Subject: Platform for carrying heavy loads between assembly stations

We are a small firm that builds heavy-handling equipment to order, each unit for a single customer. We now need an omnidirectional transport platform on mecanum wheels. It drives under a load standing on trestles, lifts it, and carries it in any direction through crowded halls. We expect to sell about 30 a year. The works cost should stay below €200,000 each.

The load is up to 17 t. It rests on four pads, each taking a quarter, with centres 2,524 mm apart lengthwise and 1,380 mm across. Two diagonally opposite pads have tapered centring sockets, 60 mm wide at the mouth and 35 mm deep. The pads' undersides are 770 mm above the floor. The platform must pass below them, then raise the load at least 40 mm clear within a minute. A power cut must not let it sink.

The aisles allow 5.2 m of length and 2.3 m of width. The hall crane that sets the platform down takes 6 t. The floor carries at most 3.5 t under any one wheel. It slopes up to 2 % and has dips of up to 20 mm between one wheel and the next.

Loaded, it should reach 2.5 km/h and work an eight-hour shift on one charge, driving for about a quarter of that time. It charges from a 400 V, 16 A socket and must not be able to drive off while plugged in.

The halls are dusty and get splashed, so we need IP54. People walk around the platform, so it must meet EN ISO 3691-4 for driverless trucks. It is steered by radio or finds its own way, with help from tags in the floor. Two platforms must be able to work together, joined by a cable, under long loads.

Our customers' own fitters will look after it, so wheels and batteries must come out without dismantling the frame.

The designer's answer:

**What each wheel has to carry**

The payload is 17 t, and I allow 5.2 t for the platform, which leaves the 6 t crane some margin. That makes 22.2 t on the floor. Four wheels would put 5.55 t under each, well over the 3.5 t limit. Six would give 3.7 t, still too much. Eight give 2.8 t, or 22,200 × 9.81 / 8 = 27.2 kN each.

The pads fix the lifts at 1,262 mm from the middle lengthwise and 690 mm across. I put a lift between the two wheels of each corner group, with axles at 560 and 1,765 mm, so the load reaches the floor by a short path. The outer wheel's 20.8 kN share of payload, 503 mm from the lift, bends the frame by 10.5 kNm. In a plain 12 × 555 mm side plate that is 17 MPa, so I make the frame a welded box of laser-cut S355, with 12 mm sides and 10 mm for the rest. The drive slots and the pivot tubes' welds see more; their fatigue strength is still to be calculated. At 30 a year this needs no press tools.

**A round wheel made of barrels**

The deck must pass under 770 mm, which limits the wheel. I choose 575 mm. With the wheel 25 mm up, its top is at 600 mm, 13 mm below the outer rim of the side panels.

Nine rollers at 45 degrees are 40 degrees apart. For contact to pass smoothly from one to the next, a barrel must touch the floor up to 130.1 mm from its middle. Mine are 132 mm to each end, less a 1.5 mm chamfer, which is only just enough. The contact point also wanders 86 mm to either side of the wheel's middle plane, and that lever governs everything behind the wheel.

Each roller is a turned steel core with a rubber tread pressed and cured round it. At 2,160 a year a mould pays. The load pushes the axle's flat ends into milled beds in the wheel, so the two M12 screws only hold it there. One roller can be changed without touching the others.

The wheel is two sand-cast A356 halves drawn together by six M16 bolts. A welded steel wheel would be heavier, with nine angled seats on each side to fit and weld. The inner half sits 0.03 mm tight on the shaft and carries the load; a spline in the outer half carries the torque. At 1,500 Nm the spline's 22 teeth, 63 mm long and 5 mm deep, see 1,500 / 0.0275 / (22 × 63 × 5) = 8 MPa, which suits aluminium.

**Keeping eight wheels on the floor**

On a rigid frame, a 20 mm dip would unload one wheel and overload its neighbours. Steel springs would let the wheel load change with travel. I use hydraulic struts linked in four groups, each with an accumulator, so that the wheels of a group share.

A ductile iron arm has its pivot 235 mm from the axle and its strut 235 mm on the other side. It swings 6.1 degrees each way, 25 mm at the wheel. The strut takes about 13.4 kN, or 107 bar on its 40 mm piston. The arm is alike on both faces, so one pattern serves all eight.

The pivot has the harder job. Its two bronze bushes are 115 mm apart between middles, and the wheel hangs outside both. At rest with the contact at its outermost, the inner bush sees about 70 kN and the outer 84 kN, which is 21 MPa on 90 × 45 mm. The journal bends at 70 kN × 115 mm, or 113 MPa, so it is 42CrMo4. A plate stay ties the pivot tube's inner end to a bulkhead, because the side plate alone could not hold that couple.

**Drive in line with the wheel**

I allow 3 % for rolling and 2 % for the slope, together 10.9 kN. A 9 Nm motor through a 105:1 planetary reducer gives about 850 Nm at 90 % efficiency. Eight wheels then push with 23.7 kN straight ahead. On the diagonal only four work, and they give 16.7 kN. At 166 degrees a second the platform does 3.0 km/h.

A right-angle gearbox would keep the drive short, but adds a gear stage. The in-line drive runs through a slot in the frame and leaves 240 mm between opposite hoods, enough for plugs and cables. It is 200 mm across in a slot 224 wide and 280 high, so it still has 15 mm above and below at full swing.

The wheel shaft turns in two taper roller bearings, 55 mm between middles. At rest with the contact at its outermost, the outer one sees 27.2 × 213.5 / 55 = 106 kN. The shaft bends there at 128 MPa. The bearings stand back to back, which widens their effective spread.

Each motor has a spring-applied 16 Nm brake. Together they hold 46.7 kN at the floor. That is up to 1,680 Nm through each reducer, above its 1,500 Nm rating, so these brakes are too strong. When all of them close at once, the rollers' side force and the brakes' pull on the arms raise the loads on pivots and wheel bearings by about half, and the shaft's stress to 212 MPa.

**Lifts that stay up**

Hydraulic rams would creep down and need synchronising. A Tr 60 × 9 spindle has a lead angle of 3 degrees, below the friction angle of steel on bronze, about 6 degrees at a coefficient of 0.1, so it locks itself. The lift motor's brake backs it up. Each lift carries 41.7 kN and is rated for 50. Raising that at 6.5 mm/s takes 0.27 kW of useful power. With about a quarter of the input reaching the load, the 1.5 kW motor suffices.

The heads travel from 662 to 912 mm. Two carry centring cones, whose tips stand at 692 mm when down. The lift's plate stands on a welded rest, so its four bolts carry none of the weight. The load is 134 mm out from the frame's side and pulls each top bolt with about 6 kN.

**Supply, cables and eyes**

Lithium batteries would save mass, but the crane limit doesn't demand it and the cost target argues against it. Eight lead-acid blocks of 12 V and 240 Ah weigh 624 kg and hold 23 kWh. They stand under slotted hatches; whether the slots clear the charging gas must be checked by EN IEC 62485-3.

Amplifiers sit on racks in the bays beside the lifts, and the computers in a sealed cabinet at each end. Motor cables hang in free bends near the arm so that it can swing. Mains enters at one end and the cable to a second platform at the other, with differently coded connectors. A contact in the charger blocks driving while mains is on.

Two 270-degree scanners on opposite corners watch all four sides. Tag readers look at the floor at both ends and both sides.

**Building and servicing**

The frame is welded, its pivot tubes are bored in line, and it is painted. Drives are built on the bench and slide in from outside. Then come wheels, lifts, racks, batteries, cabinets, sensors, side panels and hatches. A wheel comes off after one central M20 screw, with a puller, since its seat is tight. Batteries lift out through the deck.

**Check against the brief**

- Payload 17 t: met at the lifts, 200 kN against 167 kN. Not shown at the wheels: the roller axles and the shaft's fillets need a fatigue calculation; rollers and wheel bearings are to be tested.
- Pads: met. Sockets: the cones, 56 mm wide and 30 mm high, suit the mouth and depth, but the taper isn't given and must be asked of the customer.
- Passing under 770 mm: met, 692 mm over the cones, or 717 mm with the struts fully out.
- Lifting 40 mm clear: met, 142 mm, or 117 mm with the struts fully in. The full stroke takes 38 s.
- No sinking: met at the lifts by the spindle's lead; to be tested under vibration, and at the wheel struts for leakage.
- Length and width: met, 4,670 mm over the end ledges and about 2,026 mm over the scanner guards.
- Mass 6 t: met by estimate; frame 1.3 t, wheels with arms and drives 2.0 t, lifts 0.6 t, batteries 0.6 t and the rest 0.6 t make 5.1 t.
- Floor load: met at rest, 2.8 t a wheel. Missed in an emergency stop: the arms add up to 0.7 t to every second wheel, and the load's weight shifts toward the leading wheels as well. Starting at the 1,500 Nm peak adds 0.65 t likewise and shifts weight toward the trailing wheels, so the amplifiers must limit the torque. The brakes must be weaker: below 1,500 / 105 = 14.3 Nm to spare the reducers, and lower still for the floor, to be worked out from the height of the load's centre of gravity. The platform then takes longer to stop, so the scanners' fields must be set by the distance measured with 17 t down the 2 % slope.
- Dips of 20 mm: met, 25 mm of travel each way.
- Speed: met, 3.0 km/h. Slope: met on calculated force.
- Eight hours: to be tested. Two hours on the level at 80 % efficiency take 6.5 kN × 0.83 m/s × 2 h / 0.8 = 13.5 kWh of the 18.4 kWh usable at 80 % discharge; the controls and lifts come on top.
- Charging at 400 V: met, 9 A. No driving off while plugged in: met on live mains, but missed if the socket is dead, since the charger's contact then doesn't act. A switch that the plug itself opens must break the stop circuit, with or without mains.
- IP54: missed at the batteries, whose live poles stand uncovered under the hatches' slots. Each pole and its cable lug needs a sealed insulating cap. To be tested elsewhere; the frame is open round the drives, so the cases and plugs of the rack units, charger and hydraulic unit must be ordered to IP54.
- EN ISO 3691-4: not shown; the risk assessment and the safety functions' performance levels must be settled before release, and the finished platform assessed.
- Radio, tags and coupled work: provided for; to be tested.
- Service: met; wheels and batteries come out with the frame whole.
- €200,000: not costed; the parts list must still be priced. Lead-acid batteries, laser-cut plate, the shared arm pattern and common machining programs for the wheel halves serve it.

Some weak spots stay open. The rollers' overlap is 0.4 mm at each end, less than the tolerance of moulded rubber, so the barrels need a smaller chamfer or more length. The wheel bearings are close together, so their life has to be worked out; if it is short, a longer housing must spread them. The flat plates that hold the middle wheels yield slightly round their hole at 300 Nm. These wheels must get the corner wheels' thick hub caps and longer screws instead. At full lift the ram is guided over only about 120 mm, so loads should travel low. The controls must bar driving with a load held too high; the limit, at least 770 + 40 = 810 mm, has to be worked out for an emergency stop.

The model below still lacks these, and I can't release it without them:

- weaker brakes
- plug switch
- pole caps
- hub caps on the middle wheels
- height limit for driving
- torque limit for starting
- more overlap on the rollers
- IP54 cases and plugs for the rack units, charger and hydraulic unit

design.py (build123d, millimetres) builds the pieces and their assembly, and ends with product, the parts list, where each made piece names the folder of its shop programs. Its other words: bodies: what moves as one, the first standing still; joins: how the copies of a body hold; joints: a tree, each at 0 in the pose drawn; stops: copies that meet at the end of a range; loops: pins that close a linkage; couples: gears, screws, belts and cables; rolls: how it runs on the floor; cables: drawn only; order: each copy with the way it comes from, and how far; show: about six seconds of the product at work; along: threaded on before the wire is fixed; carries: the load of its use; yearly: how many are made in a year; spec: the ratings, loads, sizes and flows of such a product; drives: what moves each axis; tools: tool points with their payload. Part 1 of 4:

FILE: design.py
"""Heavy transport platform on eight mecanum wheels, with four spindle lifts: 17 t payload."""
from functools import cache
from math import acos, atan2, cos, degrees, hypot, pi, radians, sin, tan

from build123d import *


# ---------------------------------------------------------------- standard sizes
PITCH = {3: 0.5, 4: 0.7, 5: 0.8, 6: 1, 8: 1.25, 10: 1.5, 12: 1.75, 16: 2, 20: 2.5, 24: 3}
CLEAR = {3: 3.2, 4: 4.5, 5: 5.5, 6: 6.6, 8: 9, 10: 11, 12: 13.5, 16: 17.5, 20: 22}
CAP_HEAD = {3: (5.5, 2.5), 4: (7, 3), 5: (8.5, 4), 6: (10, 5), 8: (13, 6), 10: (16, 8), 12: (18, 10), 16: (24, 14)}  # head, key
HEX_HEAD = {10: (16, 6.4, 8.4), 12: (18, 7.5, 10.8), 16: (24, 10, 14.8), 20: (30, 12.5, 18), 24: (36, 15, 21.5)}  # across flats, head, nut
PLAY = 0.1  # of a spigot in its register
RUN = 0.06  # of a journal in its bush
TIGHT, SNUG, EASY, SHRUNK = 0.05, 0.03, 0.015, 0.08  # interference: of a ring or bush in its seat, of the wheel shaft in its cones and its wheel, of a ball bearing or keyed hub, of a shrink fit
FLOAT = 0.3  # end room that takes up a chain of tolerances

# ---------------------------------------------------------------- layout
AXLES = (-1765, -560, 560, 1765)
HANDS = (1, -1, 1, -1)  # of the rollers along one side; the arm's pivot lies the same way
WHEEL_ANGLES = (18, 28, 21, 61)
WHEEL_R, WHEEL_Y, WHEEL_HALF = 287.5, 790, 133
LIFT_X, LIFT_Y, STROKE, OVERRUN = 1262, 690, 250, 2  # the encoder ends the stroke short of the hard stops
PAYLOAD = 17000  # kg

# ---------------------------------------------------------------- frame
FRAME_X, FRAME_Y, FRAME_LOW, FRAME_TOP = 2112, 556, 90, 645
SIDE_T, PLATE_T, FLOOR_T = 12, 10, 10
INNER_X, INNER_Y, FLOOR_TOP, ROOF = FRAME_X - PLATE_T, FRAME_Y - SIDE_T, FRAME_LOW + FLOOR_T, FRAME_TOP - PLATE_T
GUSSET_X, GUSSET_LOW, GUSSET_HIGH = 2222, 222, 355
LEDGE_TIP, LEDGE_CORNER, LEDGE_HOLE_X, LEDGE_HOLE_D, LEDGE_HOLE_PITCH = 2335, 2278, 2204, 105, 165
BULKHEADS = (-1440, -885, 0, 885, 1440)
BAYS, BAY_Y = ((25, 710), (890, 1435), (1615, 2050)), 400  # openings under the hatches
DUCT_Z, DUCT_W, DUCT_H = 520, 760, 150  # cable way through each bulkhead
STAY_W, STAY_Y = 170, 425
DRIVE_OPENING = (224, 280)
END_SLOT_Z, END_SLOT_W, END_SLOT_H = 225, 570, 56
LASHING_Y, LASHING_Z, HOIST_Y = 480, 600, 470
HOSE_HOLE, LIFT_HOLE = 30, 50  # for the grommets in the sides

# ---------------------------------------------------------------- wheel: z runs outward from its middle plane
ROLLERS, ROLLER_ANGLE, ROLLER_R, ROLLER_END_R, ROLLER_HALF = 9, 45, 52, 35.3, 132  # the barrel's arc makes the wheel round
ROLLER_CIRCLE = WHEEL_R - ROLLER_R
CORE_D, CORE_END_D, CORE_BORE, CORE_FLAT, CORE_HALF = 72, 56, 32, 55, 133
AXLE_D, AXLE_FLAT, AXLE_HALF, AXLE_SCREW_AT = 30, 7, 168, 153
NEEDLE_D, NEEDLE_L, THRUST_D, THRUST_T = 42, 18, 48.2, 12  # NKX 30-Z
SEAT_AT = 138
NEEDLE_AT = SEAT_AT - THRUST_T - FLOAT
SEAT_W, SEAT_END, SEAT_RELIEF, SEAT_CUTTER, SEAT_THREAD = 30.4, 178, 27, 16, 29
SEAT_TOOTH = ((63, 129), (125, 67), (194, 129))  # along the rim, along the axle
RIM_R, RIM_PARTING, DRUM_R = 275, 127, 174
BELL_OUT = ((180, 45), (198, 98), (241, 123))
BELL_IN = ((164, 48), (189, 110), (254, WHEEL_HALF))
DISH_R, DISH_FLOOR = 161, 22
RIBS, RIB_T, RIB_TOP, HUB_D, BOSS_D, BOLT_CIRCLE, BOSS_BORE, BOSS_DEEP = 6, 9, 131, 92, 44, 160, 26, 83
HUB_BORE, HUB_SHOULDER, HALF_SPIGOT, HALF_SPIGOT_H = 65, 86, 120, 5
INNER_HUB_D, INNER_HUB_H, HUB_SEAT = 112, 30, 70
DOWEL_D, DOWEL_L, DOWEL_AT, DOWEL_DEEP = 12, 30, 125, 14  # clocks the halves, shut in between them
SPLINE_M, SPLINE_TEETH, SPLINE_PLAY = 2.5, 22, 0.08
RETAINER_T, HUB_CAP_D, HUB_CAP_H = 12, 82, 53
DRAFT = 1.5

# ---------------------------------------------------------------- swing arm and strut, in the wheel's frame
ARM_L, ARM_T, ARM_WEB, ARM_OUT = 235, 76, 54, -140
ARM_IN, ARM_MID = ARM_OUT - ARM_T, ARM_OUT - ARM_T / 2
ARM_RING, ARM_BORE, ARM_BOSS, DRIVE_CIRCLE, DRIVE_BOLTS = 220, 140, 150, 172, 6
LUG, LUG_R, LUG_T, LUG_BORE, LUG_PIN, LUG_BUSH_L = (-235, -92), 28, 24, 23, 20, 20
FIXTURE_HOLES = [(x, s * y) for x, y in ((110, 78), (170, 68)) for s in (-1, 1)]  # hold the casting on the mill
JOURNAL_D, JOURNAL_SEAT, BUSH_D, BUSH_L, BUSH_FLANGE, END_PLAY = 90, 92, 100, 45, 5, 0.2
JOURNAL_RUN = JOURNAL_D - TIGHT - RUN  # the bushes close as they are pressed in
TUBE_D, TUBE_L, CAP_D, CAP_T, CAP_CIRCLE = 130, 160, 120, 14, 50
TUBE_OUT = ARM_IN - END_PLAY - BUSH_FLANGE
JOURNAL_END = TUBE_OUT - TUBE_L - BUSH_FLANGE - END_PLAY
EYE, EYE_D, EYE_T, EYE_PIN, PIN_BOSS = (-272, 210), 76, 22, 30, 50
SWING = 6.1  # degrees each way: 25 at the wheel
BARREL_D, BARREL_BORE, BARREL_FROM, BARREL_TO, GLAND_L, ROD_D, PORT_AT = 52, 40, 46, 172, 18, 25, 60
CLEVIS_W, CLEVIS_GAP, FORK_THREAD, FORK_THREAD_L = 52, 28, 16, 22
FRAME_FACE = FRAME_Y - WHEEL_Y

# ---------------------------------------------------------------- wheel drive, in the wheel's frame
DRIVE_D, RATIO = 200, 105
TAPER = (70, 110, 25)  # 32014
HOUSING_L, HOUSING_FLANGE, HOUSING_FLANGE_T, SPIGOT_L = 92, 205, 18, 10
COLLAR_D, COLLAR_END, SEAL_T, NUT_D, NUT_T = 85, -60, 10, 65, 14
NECK_D, DRIVE_SPLINE, THREAD_END = 48, (-215, -175), -155.5
SHOULDER_R, NECK_R, RUN_OUT_R = 1.5, 3, 16  # the shaft's radii: at its collar (the corner of a 32014), before the wheel's spline, and where the hob runs out
HUB_SEAT_END, WAIST = -7, (10, DISH_FLOOR - NECK_R)
REDUCER_L, REDUCER_SPIGOT, MOTOR_CIRCLE = 154, 100, 120
MOTOR_FRONT = ARM_IN - REDUCER_L
MOTOR_L, MOTOR_WALL, STATOR_AT, STATOR_D, STATOR_BORE, STATOR_L, ROTOR_BORE = 176, 30, 46, 150, 96, 110, 40
BALL = (25, 52, 15)  # 6205
SHIELD_AT = MOTOR_FRONT - MOTOR_L
SHIELD_T, SHIELD_SPIGOT, SHIELD_CIRCLE, LEAD_CIRCLE, LEAD_ANGLES = 22, 8, 170, 137, (118, 128, 138)
BRAKE_AT = SHIELD_AT - SHIELD_T
BRAKE_D, BRAKE_L, BRAKE_CIRCLE, ENCODER_D, ENCODER_L, ENCODER_CIRCLE = 127, 50, 112, 58, 30, 70
HOOD_AT, HOOD_L, HOOD_BORE, HOOD_END = SHIELD_AT - 16, 108, 188, 8
STUB_D, TAIL_D, KEY, KEY_L, KEY_SINK, KEYS_AT = 19, 10, 6, 22, 3.5, (-359, -581)
SOCKETS, SOCKET_SIZES = ((-40, 52), (40, 52)), ((25, 46, 60), (20, 28, 40))  # power and signal: thread, body, length
LIFTING_EYE_AT, SPOT_D, SET_SCREW_L = 100, 26, 20

# ---------------------------------------------------------------- lift: heights from the floor, y toward the frame
JACK_LOW, JACK_TOP, JACK_D, WORM_Y, WORM_Z, WORM_TUBE, WORM_HALF = 82, 199, 180, -70, 153, 80, 102
SPINDLE_D, SPINDLE_LEAD, SPINDLE_TOP, SPINDLE_SQUARE, WHEEL_HUB_LOW, WORM_RATIO = 60, 9, 580, 36, 110, 8
SQUARE_LOW, SPINDLE_SCREW, SPINDLE_THREAD = WHEEL_HUB_LOW + 20, 20, 33  # the screw holds the spindle down when the nut meets its lower stop
SPINDLE_FOOT = SQUARE_LOW + 0.5
COLUMN_D, COLUMN_BORE, COLUMN_TOP, COLLAR_OD, COLLAR_TOP, COLLAR_CIRCLE, COLLAR_SINK = 165, 127, 630, 210, 259, 190, 20
COLUMN_NECK, COLLAR_BORE = 121, 142
GUIDE_D, GUIDE_L, GUIDE_FLANGE = 135, 70, 6
RAM_D, RAM_BORE, RAM_LOW, RAM_TOP, RAM_CIRCLE = 120, 90, 235, 641, 105
RAM_KEY, RAM_KEY_AT, RAM_KEY_SINK, KEY_PLAY, LIFT_NUT_FLANGE = (28, 16, 63), 40, 7, 0.2, 20
LOW_STOP, HIGH_STOP = RAM_LOW - LIFT_NUT_FLANGE - OVERRUN, RAM_LOW + STROKE + OVERRUN  # the nut's flange lands on the jack, or under the column's neck
SHIM_T, HEAD_D, HEAD_T, CONE_D, CONE_TIP, CONE_H, CONE_PILOT = 4, 130, 17, 56, 28, 30, 30
HEAD_SPIGOT, CONE_RECESS, CONE_THREAD = 18, 5, 17  # the cone's thread is blind, so that a head without a cone keeps dirt off the spindle
LIFT_PLATE_W, LIFT_PLATE_T, LIFT_PLATE_Z, LIFT_BOLT_X, LIFT_BOLT_Z = 320, 20, (130, 575), 130, (320, 520)
SADDLE_Z, SADDLE_W, REST_W, REST_H = (350, 470), 190, 280, 30
LIFT_FACE = LIFT_Y - FRAME_Y
SWITCH_Z, SWITCH_PITCH, SWITCH_FLAT = (287, 420), 48, 78
GEAR_X, GEAR_W, GEAR_Y, GEAR_Z = 292, 130, (-110, 10), (100, 254)
LIFT_MOTOR_D, LIFT_MOTOR_Z, TERMINAL_BOX, TERMINAL_Y, TERMINAL_Z = 168, (285, 515), (126, 50, 140), -180, 441
LANTERN_CIRCLE = 92
SENSOR_Y, SENSOR_ARM_W = -140, 44
LIFT_CABLE_HOLE = (1055, 555)

# ---------------------------------------------------------------- deck
PANEL_T, PANEL_Y, PANEL_CORNER_X, PANEL_CORNER_Y, PANEL_GAP = 3, 928, 2020, 668, 2
PANEL_RIM, PANEL_LAMP_RIM, PANEL_END_RIM = 32, 50, 62
PANEL_SCREWS, PANEL_SCREW_Z, PANEL_RIBS, LIFT_OPENING = (220, 700, 1520, 1900), 600, (150, 860, 1470, 2000), 170
RIB_NOTCH, RIB_ROOT = 20, 56
STOP_Y, STOP_Z, STOP_HOLE = 622, 608, 22.5  # IEC 60947-5-1 panel hole
LAMP_L, LAMP_SCREWS, LAMP_Z = 254, 234, 615
HATCH_T, HATCH_Y, HATCH_CORNER, HATCH_GAP, SEAMS = 5, 475, 60, 4, (0, 768, 1528, 2092)
HANDLE_X, HANDLE_Y, HANDLE_CUT, HANDLE_SCREWS, LOCK_Y = (392, 1148, 1802), 282, (100, 88), 116, 372
VENT_X, VENT_ROWS, VENT_PITCH, VENT_SLOT, VENT_COUNT, VENT_STEP = (92, 692), 5, 22, (86, 8), 8, 100
WINDOW_X, WINDOW = 1960, 80

# ---------------------------------------------------------------- cabinets and sensors
CAB_W, CAB_H, CAB_D, CAB_T, CAB_Z, CAB_FRAME_T, DOOR_D, GASKET_T, SQUEEZE = 820, 246, 173, 2, 385, 5, 19, 4, 1.2
CAB_SCREWS, CAB_WINDOW, CAB_LOCKS = (680, 170), (0, -70, 300, 50), ((-362, -70), (-362, 70))
MOUNT_T, HINGES, CLINCH_HOLE = 5, ((380, -70), (380, 70)), 5.4
CAB_EARTH, DOOR_EARTH, FRAME_EARTH, STUD_L = (300, 100), (300, -60), (1162, 400), 16
LANE_PITCH, LANES = 20, dict(zip(range(-6, 8), (7, 5, 5, 7, 6, 7, 12, 8, 6, 6, 5, 5, 5, 7)))  # the cables through the cabinet's window
BOARD_AT, BOARD_SIZE, BOARD_HOLES, BOARD_T, SPACER_H = (270, 30), (100, 80), (90, 70), 1.6, 10
BOARD_TERMINALS = [(x, y) for x in (-44, 44) for y in (-18, 0, 18)] + [(-22, 34)]  # 24 V in, three out, two light strips, their inputs
CAB_UNITS = {"Computer": ((-220, 30), (220, 110, 90)), "Safety controller": ((-10, 35), (110, 100, 115)), "Radio receiver": ((125, 35), (70, 100, 60))}
PLUG_AT, PLUG_TILT, PLUG_SCREWS, BREATHER_AT = (-48, 80), 35, (130, 38), (82, 118)  # height and depth on the cabinet's side
KEY_SWITCHES, OUTLET_AT, OUTLET_SCREWS = ((75, 85), (75, 125)), (-55, 100), 100
BRACKET_T, ARM_SHEET, OUTRIGGER_T = 4, 5, 8
ANTENNA_X, ANTENNA_Z, ANTENNA_OUT, GROMMET_Z, BRACKET_SCREWS = 288, 597, 68, 538, 64
READER, READER_SCREWS, READER_OUT, READER_Z = (68, 55), 84, 68, 160
SCANNER_AT, SCANNER_LOW, SCANNER_BACK, SCANNER_SCREW_Z, SCANNER_SCREWS = (2222, -950), 98, 54, 200, 36
OUTRIGGER_SCREWS, OUTRIGGER_Z, OUTRIGGER_NECK = ((2174, 190), (2174, 220)), (175, 235), 26
MAST_Y, MAST_HALF, MAST_Z, MAST_FOOT, MAST_FOOT_Z, MAST_SCREW_X, MAST_SCREW_Z = 770, 58, (215, 550), (140, 188), (340, 412), 168, (358, 394)
JUNCTION_Z, CAMERA_TILT, CAMERA_LEDGE, CAMERA_ALONG, CAMERA_SCREWS, CAMERA_SCREW_Z = 270, 54, 32, 78, 70, 518

# ---------------------------------------------------------------- supply
BATTERY, BATTERY_X, BATTERY_PITCH, TRAY, TRAY_T, TIE_Y, CLAMP = (310, 172, 460), 190, 174, (326, 784, 70), 3, 372, (50, 8)
RACK_AT, RACK, RACK_H, RACK_FOOT = (1162, -126), (460, 440), 45, 38
RACK_UNITS = {"Wheel amplifier": ([(-110, y) for y in (-165, -55, 55, 165)], (170, 90, 200)), "Lift inverter": ([(110, y) for y in (-165, -55)], (170, 90, 160)),
              "Contactor box": ([(110, 55)], (170, 90, 130)), "Converter": ([(110, 165)], (170, 90, 100))}
SERVICE_AT, SERVICE = (1162, 222), (420, 240)  # the charger in one bay, the hydraulic unit in the other
LUG_OUT = 10  # of a unit's fixing hole from its case
CAB_FOOT, RACK_UNIT_FOOT, SERVICE_FOOT = 4, 5, 7


# ================================================================ helpers
ON_FLOOR = (Align.CENTER, Align.CENTER, Align.MIN)
HANGING = (Align.CENTER, Align.CENTER, Align.MAX)


def outline(*corners, plane=Plane.XZ):
    """Half section of a round piece, from corners (diameter, z) or (diameter, z, chamfer)."""
    spots, points = [Vector(c[0] / 2, c[1]) for c in corners], []
    for k, corner in enumerate(corners):
        ways = [(spots[j % len(spots)] - spots[k]).normalized() for j in (k - 1, k + 1)]
        points += [spots[k] + way * corner[2] for way in ways] if len(corner) == 3 else [spots[k]]
    with BuildSketch(plane) as section:
        Polygon(*points, align=None)
    return section.sketch


def turned(*corners):
    with BuildPart() as part:
        revolve(outline(*corners), Axis.Z)
    return part.part


def ring(bore, outside, high, edge=0.3):
    return turned((bore, 0), (outside, 0, edge), (outside, high, edge), (bore, high))


def tapped(d, deep):
    """What a blind tapped hole takes out below z = 0: the thread, three pitches more of core hole and the drill's point."""
    core, end = d - PITCH[d], deep + 3 * PITCH[d]
    return turned((0, 0), (d, 0), (d, -deep), (core, -deep), (core, -end), (0, -end - 0.3 * core))


def round_about(circle, count, start=0, z=0):
    return [Pos(circle / 2 * cos(a := radians(start + 360 * k / count)), circle / 2 * sin(a), z) for k in range(count)]


def pair(apart, z=0, along="x"):
    return [Pos(s * apart / 2, 0, z) if along == "x" else Pos(0, s * apart / 2, z) for s in (-1, 1)]


def corners_of(wide, high, z=0):
    return [Pos(sx * wide / 2, sy * high / 2, z) for sx in (-1, 1) for sy in (-1, 1)]


def facing(origin, z_dir, x_dir):
    return Plane(origin, x_dir, z_dir).location


def shifted(points, amounts, closed):
    """A chain of lines, each moved to its left by its own amount."""
    ways = [(b - a).normalized() for a, b in zip(points, points[1:] + points[:closed])]
    lefts, moved = [Vector(-w.Y, w.X) * n for w, n in zip(ways, amounts)], []
    for k, point in enumerate(points):
        i, j = (k - 1, k) if closed else (max(k - 1, 0), min(k, len(ways) - 1))
        turn = ways[i].cross(ways[j]).Z
        moved.append(point + lefts[i] + (ways[i] * ((lefts[j] - lefts[i]).cross(ways[j]).Z / turn) if abs(turn) > 1e-9 else Vector()))
    return moved


def bend_radius(thick):
    return thick if thick < 3 else 1.5 * thick


def strip(plane, thick, *path):
    """Section of a bent sheet: path is one face, and the metal lies on its left."""
    face = [Vector(*p) for p in path]
    back = shifted(face, [thick] * len(face), False)
    with BuildSketch(plane) as section:
        Polygon(*face, *back[::-1], align=None)
        for k in range(1, len(face) - 1):
            left = (face[k] - face[k - 1]).cross(face[k + 1] - face[k]).Z > 0
            for spot, outer in ((face[k], left), (back[k], not left)):
                fillet(section.vertices().sort_by_distance(spot)[0], bend_radius(thick) + thick * outer)
    return section.sketch


def pan(corners, rims, thick, way=1, relief=0):
    """A sheet on z = 0 with a rim bent up (or down) along each side that has a height; corners run anticlockwise."""
    points, back = [Vector(*c) for c in corners], bend_radius(thick) + thick
    inner = shifted(points, [back * bool(h) for h in rims], True)
    with BuildPart() as part:
        with BuildSketch():
            Polygon(*inner, align=None)
        extrude(amount=way * thick)
        for a, b, high in zip(inner, inner[1:] + inner[:1], rims):
            if high:
                along = (b - a).normalized()
                across = Plane(a + along * relief, x_dir=(along.Y, -along.X, 0), z_dir=-along * way)
                extrude(strip(across, thick, (-1, 0), (back, 0), (back, high)), amount=(b - a).length - 2 * relief, dir=along)
    return part.part


@cache
def spline_outline(play=0.0):
    """Involute spline, 20 degrees. With play: the hub's bore."""
    pitch_r, step = SPLINE_M * SPLINE_TEETH / 2, 2 * pi / SPLINE_TEETH
    base, tip, root = pitch_r * cos(radians(20)), pitch_r + SPLINE_M + 3 * play, pitch_r - (SPLINE_M if play else 1.25 * SPLINE_M)
    involute = lambda r: tan(acos(base / r)) - acos(base / r)
    half = lambda r: step / 4 + involute(pitch_r) - involute(max(r, base)) + play / pitch_r
    at = lambda r, a: (r * cos(a), r * sin(a))
    with BuildLine() as tooth:
        for side in (-1, 1):
            Line(at(root, side * half(root)), at(base, side * half(base)))
            ThreePointArc(*(at(r, side * half(r)) for r in (base, pitch_r, tip)))
        ThreePointArc(at(tip, -half(tip)), at(tip, 0), at(tip, half(tip)))
        ThreePointArc(at(root, half(root)), at(root, step / 2), at(root, step - half(root)))
    face = Face(Wire([edge.rotate(Axis.Z, degrees(k * step)) for k in range(SPLINE_TEETH) for edge in tooth.edges()]))
    return face if face.normal_at().Z > 0 else -face


def belt_round(a, ra, b, rb):
    """Two circles and the tangents between them."""
    a, b = Vector(*a), Vector(*b)
    way = (b - a).normalized()
    left, right = (way.rotate(Axis.Z, s * degrees(acos((ra - rb) / (b - a).length))) for s in (1, -1))
    with BuildSketch() as section:
        with BuildLine():
            ThreePointArc(a + left * ra, a - way * ra, a + right * ra)
            Line(a + right * ra, b + right * rb)
            ThreePointArc(b + right * rb, b + way * rb, b + left * rb)
            Line(b + left * rb, a + left * ra)
        make_face()
    return section.sketch


# ================================================================ standard parts
@cache
def make_cap_screw(d, length):
    head, key = CAP_HEAD[d]
    with BuildPart() as part:
        revolve(outline((0, -length), (d, -length, 0.1 * min(d, 6)), (d, 0), (head, 0), (head, d, 0.08 * d), (0, d)), Axis.Z)
        with BuildSketch(Plane.XY.offset(d)):
            RegularPolygon(key / 2, 6, major_radius=False)
        extrude(amount=-0.55 * d, mode=Mode.SUBTRACT)
    return part.part


@cache
def make_hex_bolt(d, length):
    flats, high, _ = HEX_HEAD[d]
    with BuildPart() as part:
        with BuildSketch():
            RegularPolygon(flats / 2, 6, major_radius=False)
        extrude(amount=high)
        revolve(outline((0, -length), (d, -length, 0.6), (d, 0), (0, 0)), Axis.Z)
    return part.part


@cache
def make_nut(d, flats=None, high=None):
    with BuildPart() as part:
        with BuildSketch():
            RegularPolygon((flats or HEX_HEAD[d][0]) / 2, 6, major_radius=False)
            Circle(d / 2, mode=Mode.SUBTRACT)
        extrude(amount=high or HEX_HEAD[d][2])
    return part.part


# ================================================================ wheel
def roller_place(hand, k):
    """Roller k in its wheel: z along its axle, x away from the wheel's axis."""
    return Rot(0, 0, 360 * k / ROLLERS) * Pos(ROLLER_CIRCLE, 0, 0) * Rot(-ROLLER_ANGLE * hand, 0, 0)


def dish_section():
    with BuildSketch(Plane.XZ) as section:
        with BuildLine():
            Polyline(BELL_IN[2], (BELL_IN[2][0], WHEEL_HALF + 5), (0, WHEEL_HALF + 5), (0, DISH_FLOOR), (DISH_R, DISH_FLOOR), BELL_IN[0])
            ThreePointArc(*BELL_IN)
        make_face()
        fillet(section.vertices().sort_by_distance((DISH_R, DISH_FLOOR))[0], 12)
    return section.sketch


def spokes_outline():
    """Hub, bosses and ribs of the outer half, at their tops."""
    with BuildSketch() as section:
        Circle(HUB_D / 2)
        with PolarLocations(BOLT_CIRCLE / 2, RIBS):
            Circle(BOSS_D / 2)
        with PolarLocations(BOLT_CIRCLE / 3, RIBS):
            Rectangle(BOLT_CIRCLE / 4, BOSS_D / 2)
        with PolarLocations((BOLT_CIRCLE / 2 + RIM_R) / 2, RIBS):
            Rectangle(RIM_R - BOLT_CIRCLE / 2, RIB_T)
        fillet([v for v in section.vertices() if hypot(v.X, v.Y) < DISH_R], 6.5)
    return section.sketch


def bell_section():
    """Drum, bell and rim."""
    with BuildSketch(Plane.XZ) as section:
        with BuildLine():
            Polyline(BELL_OUT[2], (RIM_R, RIM_PARTING - 2), (RIM_R, WHEEL_HALF), (0, WHEEL_HALF), (0, 0), (DRUM_R, 0), BELL_OUT[0])
            ThreePointArc(*BELL_OUT)
        make_face()
    return section.sketch


def bell(section):
    """The outside of a right-hand wheel half."""
    with BuildPart() as part:
        for k in range(ROLLERS):  # a tooth for each axle seat
            with BuildSketch(Plane.YZ.rotated((0, 0, 360 * k / ROLLERS)).offset(DRUM_R / 2)):
                Polygon(*SEAT_TOOTH, align=None)
            extrude(amount=RIM_R - DRUM_R / 2)
        revolve(section, Axis.Z)
        revolve(outline((0, 0), (2 * RIM_R - 14, 0), (2 * RIM_R - 1, RIM_PARTING), (2 * RIM_R - 4, WHEEL_HALF), (0, WHEEL_HALF)), Axis.Z, mode=Mode.INTERSECT)
    return part.part


def half_casting(outer, outside, dish):
    """A right-hand wheel half as cast, its dish open to +z."""
    with BuildPart() as part:
        add(bell(outside))
        with BuildPart(mode=Mode.SUBTRACT):
            revolve(dish, Axis.Z)
            if outer:
                extrude(Pos(0, 0, RIB_TOP) * spokes_outline(), amount=-RIB_TOP, taper=-DRAFT, mode=Mode.SUBTRACT)
            else:
                Cone(INNER_HUB_D / 2 + 4, INNER_HUB_D / 2, INNER_HUB_H, align=ON_FLOOR, mode=Mode.SUBTRACT)
    return part.part


def dowel_hole(d):
    """Reamed into the joint face."""
    return Pos(DOWEL_AT, 0) * turned((0, 0), (d, 0), (d, DOWEL_DEEP), (d - 0.2, DOWEL_DEEP), (d - 0.2, DOWEL_DEEP + 2), (0, DOWEL_DEEP + 4.1))


def make_dowel():
    return turned((0, 0), (DOWEL_D, 0, 1.2), (DOWEL_D, DOWEL_L, 1.2), (0, DOWEL_L))


def seat_cut():
    """What is milled for one axle end, in the roller's frame: its bed, and the face for the thrust bearing."""
    with BuildPart() as part:
        with BuildSketch(Plane.YZ.offset(-AXLE_FLAT)):
            SlotCenterPoint((0, (ROLLER_HALF + SEAT_END) / 2), (0, SEAT_END), SEAT_W)
        extrude(amount=ROLLER_R)
        with BuildSketch(Plane.YZ.offset(-SEAT_RELIEF)):
            with Locations((0, SEAT_AT - SEAT_CUTTER / 2)):
                SlotCenterToCenter(2 * SEAT_RELIEF, SEAT_CUTTER)
        extrude(amount=ROLLER_R + SEAT_RELIEF)
        with Locations(Pos(-AXLE_FLAT, 0, AXLE_SCREW_AT) * Rot(0, 90, 0)):
            add(tapped(12, SEAT_THREAD))
    return part.part


@cache
def make_outer_half_right():
    with BuildPart() as part:
        add(half_casting(True, bell_section(), dish_section()))
        add(dowel_hole(DOWEL_D), mode=Mode.SUBTRACT)
        with Locations(*[roller_place(1, k) for k in range(ROLLERS)]):
            add(seat_cut(), mode=Mode.SUBTRACT)
        Cylinder(HALF_SPIGOT / 2, HALF_SPIGOT_H + 1, align=ON_FLOOR, mode=Mode.SUBTRACT)
        extrude(spline_outline(SPLINE_PLAY), amount=RIB_TOP, mode=Mode.SUBTRACT)
        with Locations((0, 0, RIB_TOP)):
            Hole(HUB_BORE / 2, RIB_TOP - HUB_SHOULDER)
            with PolarLocations(BOLT_CIRCLE / 2, RIBS):
                CounterBoreHole(16 / 2, BOSS_BORE / 2, BOSS_DEEP)  # M16 for the wheel bolts
    return part.part


@cache
def make_inner_half_right():
    with BuildPart() as part:
        add(half_casting(False, bell_section(), dish_section()))
        add(dowel_hole(DOWEL_D + PLAY / 2), mode=Mode.SUBTRACT)
        with Locations(*[roller_place(1, k) for k in range(ROLLERS)]):
            add(seat_cut(), mode=Mode.SUBTRACT)
        revolve(outline((0, 0), (0, -HALF_SPIGOT_H), (HALF_SPIGOT - PLAY, -HALF_SPIGOT_H, 1), (HALF_SPIGOT - PLAY, 0)), Axis.Z)
        Hole(HUB_SEAT / 2)
        with Locations(*round_about(BOLT_CIRCLE, RIBS, z=DISH_FLOOR)):
            CounterBoreHole(CLEAR[16] / 2, 30 / 2, 2)
    return part.part


def mirrored(piece, about=Plane.XZ):
    with BuildPart() as part:
        add(piece)
        mirror(about=about, mode=Mode.REPLACE)
    return part.part


def make_outer_half_left():
    return mirrored(make_outer_half_right())


def make_inner_half_left():
    return mirrored(make_inner_half_right())


def core_outside():
    return (CORE_END_D, -CORE_HALF, 0.5), (CORE_END_D, 8 - ROLLER_HALF), (CORE_D, -CORE_FLAT), (CORE_D, CORE_FLAT), (CORE_END_D, ROLLER_HALF - 8), (CORE_END_D, CORE_HALF, 0.5)


def make_roller_core():
    seat = [(THRUST_D + 0.8, CORE_HALF), (THRUST_D + 0.8, NEEDLE_AT), (NEEDLE_D - TIGHT, NEEDLE_AT, 0.8), (NEEDLE_D - TIGHT, NEEDLE_AT - NEEDLE_L - 1), (CORE_BORE, NEEDLE_AT - NEEDLE_L - 1)]
    with BuildPart() as part:
        revolve(outline(*core_outside(), *seat, *[(d, -z, *edge) for d, z, *edge in seat[::-1]]), Axis.Z)
    return part.part


def barrel_section():
    with BuildSketch(Plane.XZ) as section:
        with BuildLine():
            ThreePointArc((ROLLER_END_R, -ROLLER_HALF), (ROLLER_R, 0), (ROLLER_END_R, ROLLER_HALF))
            Polyline((ROLLER_END_R, ROLLER_HALF), (0, ROLLER_HALF), (0, -ROLLER_HALF), (ROLLER_END_R, -ROLLER_HALF))
        make_face()
        chamfer(section.vertices().group_by(Axis.X)[-1], 1.5)
    return section.sketch


def make_tread():
    with BuildPart() as part:
        revolve(barrel_section(), Axis.Z)
        revolve(outline((0, -CORE_HALF), *core_outside(), (0, CORE_HALF)), Axis.Z, mode=Mode.SUBTRACT)
    return part.part


def axle_blank():
    d = AXLE_D - RUN / 2
    return turned((0, -AXLE_HALF), (d, -AXLE_HALF, 1), (d, AXLE_HALF, 1), (0, AXLE_HALF))


def make_roller_axle():
    with BuildPart() as part:
        add(axle_blank())
        with Locations(*[(sx * (AXLE_FLAT + AXLE_D / 2), 0, sz * (SEAT_AT + AXLE_D)) for sx in (-1, 1) for sz in (-1, 1)]):
            Box(AXLE_D, 2 * AXLE_D, 2 * AXLE_D + 0.6, mode=Mode.SUBTRACT)
        with Locations(*[Pos(0, 0, s * AXLE_SCREW_AT) * Rot(0, 90, 0) for s in (-1, 1)]):
            Hole(12.5 / 2)
    return part.part


def make_needle_bearing():
    """Needles and a shrouded thrust bearing in one; z = 0 under the shroud."""
    return turned((AXLE_D, -NEEDLE_L), (NEEDLE_D, -NEEDLE_L, 0.6), (NEEDLE_D, 0), (THRUST_D, 0), (THRUST_D, THRUST_T), (AXLE_D, THRUST_T))


def make_retaining_plate():
    with BuildPart() as part:
        revolve(outline((CLEAR[20], 0), (HUB_BORE - 1, 0, 1), (HUB_BORE - 1, RETAINER_T, 1), (CLEAR[20], RETAINER_T)), Axis.Z)
    return part.part


def make_hub_cap():
    under = RIB_TOP - HUB_SHOULDER + 0.5
    with BuildPart() as part:
        revolve(outline((CLEAR[20], 0), (HUB_BORE - 1, 0, 1), (HUB_BORE - 1, under), (HUB_CAP_D, under, 0.5), (HUB_CAP_D, HUB_CAP_H, 3), (CLEAR[20], HUB_CAP_H)), Axis.Z)
    return part.part


# ================================================================ swing arm and strut
def arm_casting():
    """Alike on both faces, so that it serves both hands. The axle is at the origin, the pivot on +x."""
    with BuildPart() as part:
        extrude(belt_round((0, 0), ARM_RING / 2 + 6, (ARM_L, 0), ARM_BOSS / 2 + 6), amount=ARM_WEB / 2, both=True, taper=2)
        extrude(belt_round((0, 0), ARM_RING / 3, LUG, LUG_R), amount=LUG_T / 2, both=True, taper=2)
        for x, d in ((0, ARM_RING), (ARM_L, ARM_BOSS)):
            with Locations((x, 0)):
                add(turned((0, -ARM_T / 2), (d - 2, -ARM_T / 2), (d, -ARM_WEB / 2), (d, ARM_WEB / 2), (d - 2, ARM_T / 2), (0, ARM_T / 2)))
    return part.part


def chamfered_bore(d, long, edge=1):
    """A through bore about z = 0 with a lead-in at each end."""
    return turned((0, -long / 2), (d + 2 * edge, -long / 2), (d, edge - long / 2), (d, long / 2 - edge), (d + 2 * edge, long / 2), (0, long / 2))


def make_swing_arm():
    with BuildPart() as part:
        add(arm_casting())
        add(chamfered_bore(ARM_BORE, ARM_T), mode=Mode.SUBTRACT)
        with Locations((ARM_L, 0)):
            add(chamfered_bore(JOURNAL_SEAT, ARM_T), mode=Mode.SUBTRACT)
        with Locations(LUG):
            Hole(LUG_BORE / 2)
        with Locations(*round_about(DRIVE_CIRCLE, DRIVE_BOLTS)):
            Hole(CLEAR[12] / 2)
        with Locations(*FIXTURE_HOLES):
            Hole(CLEAR[6] / 2)
    return part.part


def make_pivot_journal():
    """z = 0 under its head; shrunk into the arm."""
    end, seat, d = JOURNAL_END - ARM_OUT, JOURNAL_SEAT + SHRUNK, JOURNAL_RUN
    with BuildPart() as part:
        revolve(outline((0, end), (d, end, 1.5), (d, 2 - ARM_T), (seat, 5 - ARM_T), (seat, 0), (seat + 12, 0), (seat + 12, 4, 1), (0, 4)), Axis.Z)
        with Locations(*[at * Rot(180, 0, 0) for at in round_about(CAP_CIRCLE, 3, z=end)]):
            add(tapped(12, 24), mode=Mode.SUBTRACT)
    return part.part


def make_pivot_cap():
    with BuildPart() as part:
        revolve(outline((0, 0), (CAP_D, 0, 0.5), (CAP_D, CAP_T, 2), (0, CAP_T)), Axis.Z)
        with Locations(*round_about(CAP_CIRCLE, 3)):
            Hole(CLEAR[12] / 2)
    return part.part


def make_pivot_bush():
    """Flanged bronze bush; z = 0 under the flange."""
    return turned((JOURNAL_D, -BUSH_L), (BUSH_D + TIGHT, -BUSH_L, 1), (BUSH_D + TIGHT, 0), (CAP_D, 0), (CAP_D, BUSH_FLANGE), (JOURNAL_D, BUSH_FLANGE, 1))


def make_lug_bush():
    return ring(LUG_PIN + RUN, LUG_BORE + TIGHT, LUG_BUSH_L)


def strut_length(swing=0):
    lug = Vector(LUG[0] - ARM_L, LUG[1]).rotate(Axis.Z, swing)
    return hypot(lug.X + ARM_L - EYE[0], lug.Y - EYE[1])


def make_strut_barrel():
    """Its eye is at the origin, and it hangs along -y."""
    end = BARREL_TO + GLAND_L
    with BuildPart() as part:
        revolve(outline((0, -30), (EYE_T, -30), (BARREL_D, -42), (BARREL_D, -end, 2), (ROD_D + 0.1, -end), (ROD_D + 0.1, -BARREL_TO), (BARREL_BORE, -BARREL_TO),
                        (BARREL_BORE, -BARREL_FROM), (0, -BARREL_FROM), plane=Plane.XY), Axis.Y)
        add(turned((EYE_PIN, -EYE_T / 2), (EYE_D, -EYE_T / 2, 4), (EYE_D, EYE_T / 2, 4), (EYE_PIN, EYE_T / 2)))
        with Locations((0, -PORT_AT, -BARREL_BORE / 2 - 1)):  # oil port G1/4
            Cylinder(10, 14, align=HANGING)
    return part.part


def make_strut_rod():
    """Its fork's pin is at the origin; the piston ends the arm's swing both ways."""
    top, low = strut_length(-SWING) - BARREL_FROM, strut_length(SWING) - BARREL_TO
    with BuildPart() as part:
        with BuildSketch():
            Circle(24)
            Rectangle(34, 60, align=(Align.CENTER, Align.MIN))
        extrude(amount=CLEVIS_W / 2, both=True)
        Box(60, 96, CLEVIS_GAP, mode=Mode.SUBTRACT)
        revolve(outline((0, 55), (ROD_D, 55), (ROD_D, low), (BARREL_BORE - 0.1, low), (BARREL_BORE - 0.1, top), (0, top), plane=Plane.XY), Axis.Y)
        Hole(FORK_THREAD / 2)
        Cylinder(LUG_PIN / 2 + 0.02, CLEVIS_W, align=ON_FLOOR, mode=Mode.SUBTRACT)
    return part.part


def make_shoulder_screw():
    shoulder = (CLEVIS_W + CLEVIS_GAP) / 2
    tip = -shoulder - FORK_THREAD_L
    with BuildPart() as part:
        revolve(outline((0, tip), (FORK_THREAD, tip, 1), (FORK_THREAD, -shoulder), (LUG_PIN, -shoulder), (LUG_PIN, 0), (30, 0), (30, 14, 1.5), (0, 14)), Axis.Z)
        with BuildSketch(Plane.XY.offset(14)):
            RegularPolygon(5, 6, major_radius=False)
        extrude(amount=-9, mode=Mode.SUBTRACT)
    return part.part


def make_wide_washer():
    return ring(13, 37, 3)


# ================================================================ wheel drive
def make_bearing_housing():
    """z = 0 on the arm. Two cups back to back, and the seal in front."""
    cup, wide = TAPER[1] - TIGHT, TAPER[2]
    front, body = COLLAR_END - ARM_OUT - wide, ARM_BORE
    with BuildPart() as part:
        revolve(outline((cup, -SPIGOT_L, 1), (ARM_BORE - PLAY, -SPIGOT_L, 1), (ARM_BORE - PLAY, 0), (HOUSING_FLANGE, 0, 1), (HOUSING_FLANGE, HOUSING_FLANGE_T, 1), (body, HOUSING_FLANGE_T, 2),
                        (body, HOUSING_L, 2), (cup, HOUSING_L, 1), (cup, front), (TAPER[1] - 10, front), (TAPER[1] - 10, wide), (cup, wide)), Axis.Z)
        with Locations(*round_about(DRIVE_CIRCLE, DRIVE_BOLTS)):
            Hole(CLEAR[12] / 2)
    return part.part


def make_taper_cone():
    bore, _, wide = TAPER
    return turned((bore, 0), (bore + 14, 0), (bore + 22, wide), (bore, wide, SHOULDER_R))


def make_taper_cup():
    bore, cup, wide = TAPER
    return turned((bore + 14.1, 0), (cup, 0, 0.5), (cup, wide), (bore + 22.1, wide))


def make_shaft_seal():
    cup = TAPER[1]
    return turned((COLLAR_D, 2), (COLLAR_D + 4, 2), (COLLAR_D + 6, 7), (cup - 5, 7), (cup - 5, 0), (cup, 0, 0.5), (cup, SEAL_T), (COLLAR_D, SEAL_T))


def shaft_blank():
    tip, seat, end, (low, high) = SPLINE_M * (SPLINE_TEETH + 2), TAPER[0] + SNUG, HUB_SHOULDER - 1, DRIVE_SPLINE
    hub = HUB_SEAT + SNUG
    return turned((0, low), (tip, low, 1), (tip, high), (NECK_D, high), (NECK_D, THREAD_END), (NUT_D, THREAD_END, 1.5), (NUT_D, ARM_OUT - 1), (NUT_D - 3, ARM_OUT - 1), (NUT_D - 3, ARM_OUT + 3),
                  (seat, ARM_OUT + 3, 1), (seat, COLLAR_END, SHOULDER_R), (COLLAR_D, COLLAR_END, 1), (COLLAR_D, -INNER_HUB_H, 1), (hub, -INNER_HUB_H), (hub, HUB_SEAT_END),
                  (tip, DISH_FLOOR), (tip, end, 1), (0, end))


def make_wheel_shaft():
    """z = 0 in the wheel's middle plane. M65x2 for the lock nut; a spline at each end."""
    with BuildPart() as part:
        add(shaft_blank())
        with BuildSketch(Plane.XZ):  # the neck; a fillet behind the collar, and a relief in front of it
            with BuildLine():
                waist = Line(*[(NECK_D / 2, z) for z in WAIST])
                to_spline, to_seat = JernArc(waist @ 1, (0, 1), NECK_R, -90), JernArc(waist @ 0, (0, -1), RUN_OUT_R, 90)
                Polyline(to_seat @ 1, (NECK_D / 2 + RUN_OUT_R, DISH_FLOOR), to_spline @ 1)
            make_face()
            with Locations(((TAPER[0] + SNUG) / 2 + SHOULDER_R, COLLAR_END - SHOULDER_R), ((HUB_SEAT + SNUG) / 2, SHOULDER_R - INNER_HUB_H)):
                Circle(SHOULDER_R)
        revolve(axis=Axis.Z, mode=Mode.SUBTRACT)
        for low, high in (DRIVE_SPLINE, (WAIST[1], HUB_SHOULDER)):
            with BuildSketch(Plane.XY.offset(low)):
                Circle(COLLAR_D / 2)
                add(spline_outline(), mode=Mode.SUBTRACT)
            extrude(amount=high - low, mode=Mode.SUBTRACT)
        with Locations((0, 0, HUB_SHOULDER - 1)):
            add(tapped(20, 42), mode=Mode.SUBTRACT)
    return part.part


def make_lock_nut():
    with BuildPart() as part:
        add(ring(NUT_D, COLLAR_D, NUT_T, 1))
        with PolarLocations(COLLAR_D / 2, 4):
            Box(6, 7, NUT_T, align=ON_FLOOR, mode=Mode.SUBTRACT)
    return part.part


def drive_bolt_holes(z=0):
    return round_about(DRIVE_CIRCLE, DRIVE_BOLTS, z=z)


def motor_holes(z):
    return round_about(MOTOR_CIRCLE, 4, 45, z)


def make_reducer_case():
    """z = 0 on the arm's inboard face."""
    back = -REDUCER_L
    with BuildPart() as part:
        revolve(outline((84, SPIGOT_L), (ARM_BORE - PLAY, SPIGOT_L, 1), (ARM_BORE - PLAY, 0), (DRIVE_D, 0, 2), (DRIVE_D, back, 2), (REDUCER_SPIGOT - PLAY, back), (REDUCER_SPIGOT - PLAY, back - 6, 1),
                        (46, back - 6), (46, -122), (150, -122), (150, -12), (84, -12)), Axis.Z)
        with Locations(*drive_bolt_holes()):
            Hole(12 / 2, 30)
        with Locations(*motor_holes(back)):
            Hole(10 / 2, 20)
    return part.part


def make_reducer_output():
    top = DRIVE_SPLINE[1] - ARM_IN
    with BuildPart() as part:
        revolve(outline((0, top), (83.9, top, 1), (83.9, -12.1), (149, -12.1), (149, -121), (0, -121)), Axis.Z)
        extrude(Pos(0, 0, -2) * spline_outline(SPLINE_PLAY), amount=top + 2, mode=Mode.SUBTRACT)
    return part.part


def keyed_bore(long):
    """Bore and keyway for the rotor shaft's ends, DIN 6885."""
    with BuildPart() as part:
        Cylinder(STUB_D / 2, long, align=ON_FLOOR)
        Box(STUB_D / 2 + 2.8, KEY + 0.04, long, align=(Align.MIN, Align.CENTER, Align.MIN))
    return part.part


def make_reducer_input():
    with BuildPart() as part:
        revolve(outline((0, -121.1), (45.9, -121.1), (45.9, -REDUCER_L - 4), (0, -REDUCER_L - 4)), Axis.Z)
        with Locations((0, 0, -REDUCER_L - 4)):
            add(keyed_bore(32), mode=Mode.SUBTRACT)
    return part.part


def shield_holes(start, z=0):
    return round_about(SHIELD_CIRCLE, 4, start, z)


def make_motor_housing():
    """z = 0 on the reducer; it reaches to -z."""
    (_, cup, wide), seat = BALL, STATOR_D - SHRUNK
    with BuildPart() as part:
        revolve(outline((REDUCER_SPIGOT, 0, 1), (DRIVE_D, 0, 1), (DRIVE_D, -MOTOR_L, 1), (seat, -MOTOR_L, 1), (seat, -STATOR_AT), (STATOR_D - 6, -STATOR_AT), (STATOR_D - 6, -MOTOR_WALL),
                        (cup - EASY, -MOTOR_WALL, 0.5), (cup - EASY, wide - MOTOR_WALL), (cup - 6, wide - MOTOR_WALL), (cup - 6, -7), (REDUCER_SPIGOT, -7)), Axis.Z)
        with Locations(*motor_holes(0)):
            Hole(CLEAR[10] / 2, MOTOR_WALL + 1)
        with Locations(*[at * Rot(180, 0, 0) for at in shield_holes(45, -MOTOR_L)]):
            add(tapped(8, 21), mode=Mode.SUBTRACT)
        with Locations(Pos(0, DRIVE_D / 2 - 1, -LIFTING_EYE_AT) * Rot(-90, 0, 0)):
            Cylinder(SPOT_D / 2, 2, align=ON_FLOOR, mode=Mode.SUBTRACT)
            add(tapped(8, 15), mode=Mode.SUBTRACT)
        with Locations(set_screw_place(DRIVE_D / 2)):
            Hole(8 / 2, (DRIVE_D - STATOR_D) / 2 + 1)
    return part.part


def set_screw_place(out):
    return Pos(out, 0, -STATOR_AT - STATOR_L / 2) * Rot(0, 90, 0)


def make_set_screw():
    """Keeps the stator from turning when the housing is hot and the shrink fit eases."""
    return turned((0, -SET_SCREW_L), (8, -SET_SCREW_L, 0.6), (8, 0), (0, 0))


def make_lifting_eye():
    with BuildPart() as part:
        revolve(outline((0, -13), (8, -13, 0.6), (8, 0), (20, 0), (20, 3), (12, 8), (0, 8)), Axis.Z)
        with Locations((0, 0, 20)):
            Torus(14, 4, rotation=(90, 0, 0))
    return part.part


def make_stator():
    """Laminations with the end windings; z = 0 on the housing's shoulder."""
    return turned((STATOR_BORE, 0), (STATOR_BORE + 4, 0), (STATOR_BORE + 4, 4), (STATOR_D - 12, 4), (STATOR_D - 12, 0), (STATOR_D, 0, 0.5), (STATOR_D, -STATOR_L), (STATOR_D - 12, -STATOR_L),
                  (STATOR_D - 12, -STATOR_L - 8), (STATOR_BORE + 4, -STATOR_L - 8), (STATOR_BORE + 4, -STATOR_L), (STATOR_BORE, -STATOR_L))


def make_rotor():
    return ring(ROTOR_BORE, STATOR_BORE - 2, STATOR_L, 1)


def keyway():
    with BuildPart() as part:
        with BuildSketch(Plane.YZ.offset(STUB_D / 2 - KEY_SINK)):
            SlotOverall(KEY_L, KEY, rotation=90)
        extrude(amount=KEY)
    return part.part


def make_key():
    return keyway()


def make_rotor_shaft():
    """z = 0 at the motor's front. The rotor is shrunk on."""
    seat, stub, pin, core, shoulder, wide = BALL[0] + EASY, STUB_D + EASY, TAIL_D - EASY, ROTOR_BORE + TIGHT, BALL[0] + 6, BALL[2]
    rear, rotor_end, tail = SHIELD_SPIGOT - MOTOR_L, -STATOR_AT - STATOR_L, BRAKE_AT - MOTOR_FRONT - 32
    with BuildPart() as part:
        revolve(outline((0, 26), (stub, 26, 1), (stub, -10), (seat, -10, 1), (seat, -MOTOR_WALL), (shoulder, -MOTOR_WALL), (shoulder, 6 - STATOR_AT), (ROTOR_BORE + 8, 6 - STATOR_AT, 0.5),
                        (ROTOR_BORE + 8, -STATOR_AT), (core, -STATOR_AT), (core, rotor_end, 1), (shoulder, rotor_end), (shoulder, rear), (seat, rear), (seat, rear - wide - 3, 1),
                        (stub, rear - wide - 3), (stub, tail, 1), (pin, tail), (pin, tail - 44, 0.5), (0, tail - 44)), Axis.Z)
        with Locations(*[(0, 0, z - MOTOR_FRONT) for z in KEYS_AT]):
            add(keyway(), mode=Mode.SUBTRACT)
    return part.part


def make_ball_inner():
    return ring(BALL[0], 33.6, BALL[2], 0.1)


def make_ball_outer():
    return ring(33.7, BALL[1], BALL[2])


def brake_holes(z=0):
    return round_about(BRAKE_CIRCLE, 3, 30, z)


def lead_holes():
    return [Rot(0, 0, angle) * Pos(LEAD_CIRCLE / 2, 0) for angle in LEAD_ANGLES]


def make_bearing_shield():
    """z = 0 on the motor housing; it reaches to -z."""
    _, cup, wide = BALL
    step, seat, spigot = HOOD_AT - SHIELD_AT, SHIELD_SPIGOT - wide - FLOAT, STATOR_D - SHRUNK - PLAY
    with BuildPart() as part:
        revolve(outline((cup - EASY, SHIELD_SPIGOT, 0.5), (spigot, SHIELD_SPIGOT, 1), (spigot, 0), (DRIVE_D, 0, 1), (DRIVE_D, step, 1), (HOOD_BORE - PLAY, step), (HOOD_BORE - PLAY, -SHIELD_T, 1),
                        (cup - 6, -SHIELD_T), (cup - 6, seat), (cup - EASY, seat)), Axis.Z)
        with Locations(*shield_holes(45)):
            Hole(CLEAR[8] / 2)
        with Locations(*shield_holes(0)):
            Hole(6 / 2)
        with Locations(*brake_holes()):
            Hole(6 / 2)
        with Locations(*lead_holes()):
            Hole(7 / 2)
    return part.part


def make_brake():
    """Spring-applied; z = 0 on the shield."""
    with BuildPart() as part:
        revolve(outline((96, 0), (BRAKE_D, 0), (BRAKE_D, -BRAKE_L, 1), (40, -BRAKE_L), (40, -12), (96, -12)), Axis.Z)
        with Locations(*brake_holes()):
            Hole(CLEAR[6] / 2)
        with Locations(*pair(ENCODER_CIRCLE, -BRAKE_L)):
            Hole(4 / 2, 10)
    return part.part


def make_brake_disc():
    with BuildPart() as part:
        revolve(outline((0, -1), (94, -1), (94, -11.9), (39.9, -11.9), (39.9, -26), (0, -26)), Axis.Z)
        with Locations((0, 0, -BRAKE_L)):
            add(keyed_bore(BRAKE_L), mode=Mode.SUBTRACT)
    return part.part


def make_encoder():
    """z = 0 on the brake."""
    with BuildPart() as part:
        revolve(outline((20, 0), (ENCODER_CIRCLE + 12, 0), (ENCODER_CIRCLE + 12, -4), (ENCODER_D, -4), (ENCODER_D, -ENCODER_L, 1), (0, -ENCODER_L), (0, 2 - ENCODER_L), (20, 2 - ENCODER_L)), Axis.Z)
        with Locations(*pair(ENCODER_CIRCLE)):
            Hole(CLEAR[4] / 2)
    return part.part


def make_encoder_hub():
    return ring(TAIL_D, 19.9, ENCODER_L - 4)


def make_drive_hood():
    """z = 0 on the shield; it reaches to -z."""
    with BuildPart() as part:
        revolve(outline((HOOD_BORE, 0, 1), (DRIVE_D, 0, 1), (DRIVE_D, -HOOD_L, 3), (0, -HOOD_L), (0, HOOD_END - HOOD_L), (HOOD_BORE, HOOD_END - HOOD_L)), Axis.Z)
        with Locations(*shield_holes(0)):
            Hole(CLEAR[6] / 2)
        for at, (thread, *_) in zip(SOCKETS, SOCKET_SIZES):
            with Locations(at):
                Hole(thread / 2)
    return part.part


def make_socket(thread, body, long):
    """Round connector with its keyed plug in it; z = 0 on the wall."""
    return turned((0, -HOOD_END), (thread, -HOOD_END, 0.6), (thread, 0), (body, 0), (body, 4), (body - 5, 4), (body - 5, 10), (body, 10, 1), (body, long - 14, 1), (body - 6, long - 14), (body - 8, long), (0, long))

# ================================================================ frame: S355, MAG welded
PIVOTS = [x + hand * ARM_L for x, hand in zip(AXLES, HANDS)]
EYES = [(x + hand * EYE[0], WHEEL_R + EYE[1]) for x, hand in zip(AXLES, HANDS)]
STRUT_LEAN = degrees(atan2(LUG[0] - EYE[0], EYE[1] - LUG[1]))
PORTS = [(x + hand * PORT_AT * sin(radians(STRUT_LEAN)), z - PORT_AT * cos(radians(STRUT_LEAN))) for (x, z), hand in zip(EYES, HANDS)]
LIFT_BOLTS = [(s * LIFT_X + t * LIFT_BOLT_X, z) for s in (-1, 1) for t in (-1, 1) for z in LIFT_BOLT_Z]

PANEL_HOLES = [(s * x, PANEL_SCREW_Z) for s in (-1, 1) for x in PANEL_SCREWS]
MAST_HOLES = [(s * MAST_SCREW_X, z) for s in (-1, 1) for z in MAST_SCREW_Z]
READER_HOLES = [(s * BRACKET_SCREWS / 2, READER_Z + 20) for s in (-1, 1)]
ANTENNA_HOLES = [(ANTENNA_X + s * BRACKET_SCREWS / 2, ANTENNA_Z - 20) for s in (-1, 1)]
CORNER_HOLE, MAST_CABLE_HOLE, SCANNER_WINDOW = (INNER_X - 22, 562), (100, 300), (2138, 185)
HOSE_HOLES = [*PORTS, MAST_CABLE_HOLE, *[(s * CORNER_HOLE[0], CORNER_HOLE[1]) for s in (-1, 1)]]
LIFT_HOLES = [(s * LIFT_CABLE_HOLE[0], LIFT_CABLE_HOLE[1]) for s in (-1, 1)]
LOCKS = [(s * x, t * LOCK_Y) for s in (-1, 1) for x in HANDLE_X for t in (-1, 1)]
RACK_HOLES = [(RACK_AT[0] + s * (RACK[0] / 2 + RACK_FOOT / 2 + 4), RACK_AT[1] + t * (RACK[1] / 2 - 40)) for s in (-1, 1) for t in (-1, 1)]
SERVICE_HOLES = [(SERVICE_AT[0] + s * (SERVICE[0] / 2 + LUG_OUT + 5), SERVICE_AT[1] + t * (SERVICE[1] / 2 - 25)) for s in (-1, 1) for t in (-1, 1)]
HOISTS = corners_of(2 * SEAMS[2], 2 * HOIST_Y)
TIE_HOLES = [(BATTERY_X, s * TIE_Y) for s in (-1, 1)]


def both_ends(spots):
    return [(s * x, s * y) for s in (1, -1) for x, y in spots]


def holes(d, *spots):
    """Round holes in the sketch that is being drawn."""
    with Locations(*spots):
        Circle(d / 2, mode=Mode.SUBTRACT)


def make_side_plate():
    """Drawn as seen from outside; y is the height above the floor."""
    end = [(GUSSET_X, FRAME_LOW), (GUSSET_X, GUSSET_LOW), (FRAME_X, GUSSET_HIGH), (FRAME_X, FRAME_TOP)]
    with BuildPart() as part:
        with BuildSketch():
            Polygon(*end, *[(-x, z) for x, z in end[::-1]], align=None)
            with Locations(*[(x, WHEEL_R) for x in AXLES]):
                SlotOverall(*DRIVE_OPENING[::-1], rotation=90, mode=Mode.SUBTRACT)
            with Locations(SCANNER_WINDOW):
                RectangleRounded(34, 100, 8, mode=Mode.SUBTRACT)
            holes(TUBE_D + 0.4, *[(x, WHEEL_R) for x in PIVOTS])
            holes(PIN_BOSS + 0.4, *EYES)
            holes(HOSE_HOLE, *HOSE_HOLES)
            holes(LIFT_HOLE, *LIFT_HOLES)
            holes(CLEAR[16], *LIFT_BOLTS)
            holes(10, *OUTRIGGER_SCREWS)
            holes(8, *PANEL_HOLES, *MAST_HOLES)
            holes(6, *READER_HOLES)
        extrude(amount=SIDE_T)
    return part.part


def make_end_plate():
    """Drawn as seen from outside; y is the height above the floor."""
    with BuildPart() as part:
        with BuildSketch():
            with Locations((0, FRAME_LOW)):
                Rectangle(2 * INNER_Y, FRAME_TOP - FRAME_LOW, align=(Align.CENTER, Align.MIN))
            with Locations((0, END_SLOT_Z)):
                SlotOverall(END_SLOT_W, END_SLOT_H, mode=Mode.SUBTRACT)
            with Locations((CAB_WINDOW[0], CAB_Z + CAB_WINDOW[1])):
                SlotOverall(*CAB_WINDOW[2:], mode=Mode.SUBTRACT)
            holes(30, (-LASHING_Y, LASHING_Z), (LASHING_Y, LASHING_Z))
            holes(22, (ANTENNA_X, GROMMET_Z))
            holes(8, *[Pos(0, CAB_Z) * at for at in corners_of(*CAB_SCREWS)])
            holes(6, *READER_HOLES, *ANTENNA_HOLES)
        extrude(amount=PLATE_T)
    return part.part


def make_bulkhead():
    with BuildPart() as part:
        with BuildSketch() as section:
            with Locations((0, FLOOR_TOP)):
                Rectangle(2 * INNER_Y, ROOF - FLOOR_TOP, align=(Align.CENTER, Align.MIN))
            chamfer(section.vertices(), 15)  # the long seams run through
            with Locations((0, DUCT_Z)):
                RectangleRounded(DUCT_W, DUCT_H, 40, mode=Mode.SUBTRACT)
            holes(70, (-HOIST_Y, DUCT_Z), (HOIST_Y, DUCT_Z))
        extrude(amount=PLATE_T / 2, both=True)
    return part.part


def make_tube_stay():
    with BuildPart() as part:
        with BuildSketch():
            with Locations((0, FLOOR_TOP)):
                Rectangle(STAY_W, 2 * (WHEEL_R - FLOOR_TOP), align=(Align.CENTER, Align.MIN))
            holes(TUBE_D + 0.4, (0, WHEEL_R))
        extrude(amount=PLATE_T)
    return part.part


def make_floor_plate():
    with BuildPart() as part:
        with BuildSketch():
            Rectangle(2 * INNER_X, 2 * INNER_Y)
            holes(10, *both_ends(TIE_HOLES))
            holes(8, *both_ends(SERVICE_HOLES))
            holes(6, *both_ends(RACK_HOLES))
        extrude(amount=FLOOR_T)
    return part.part
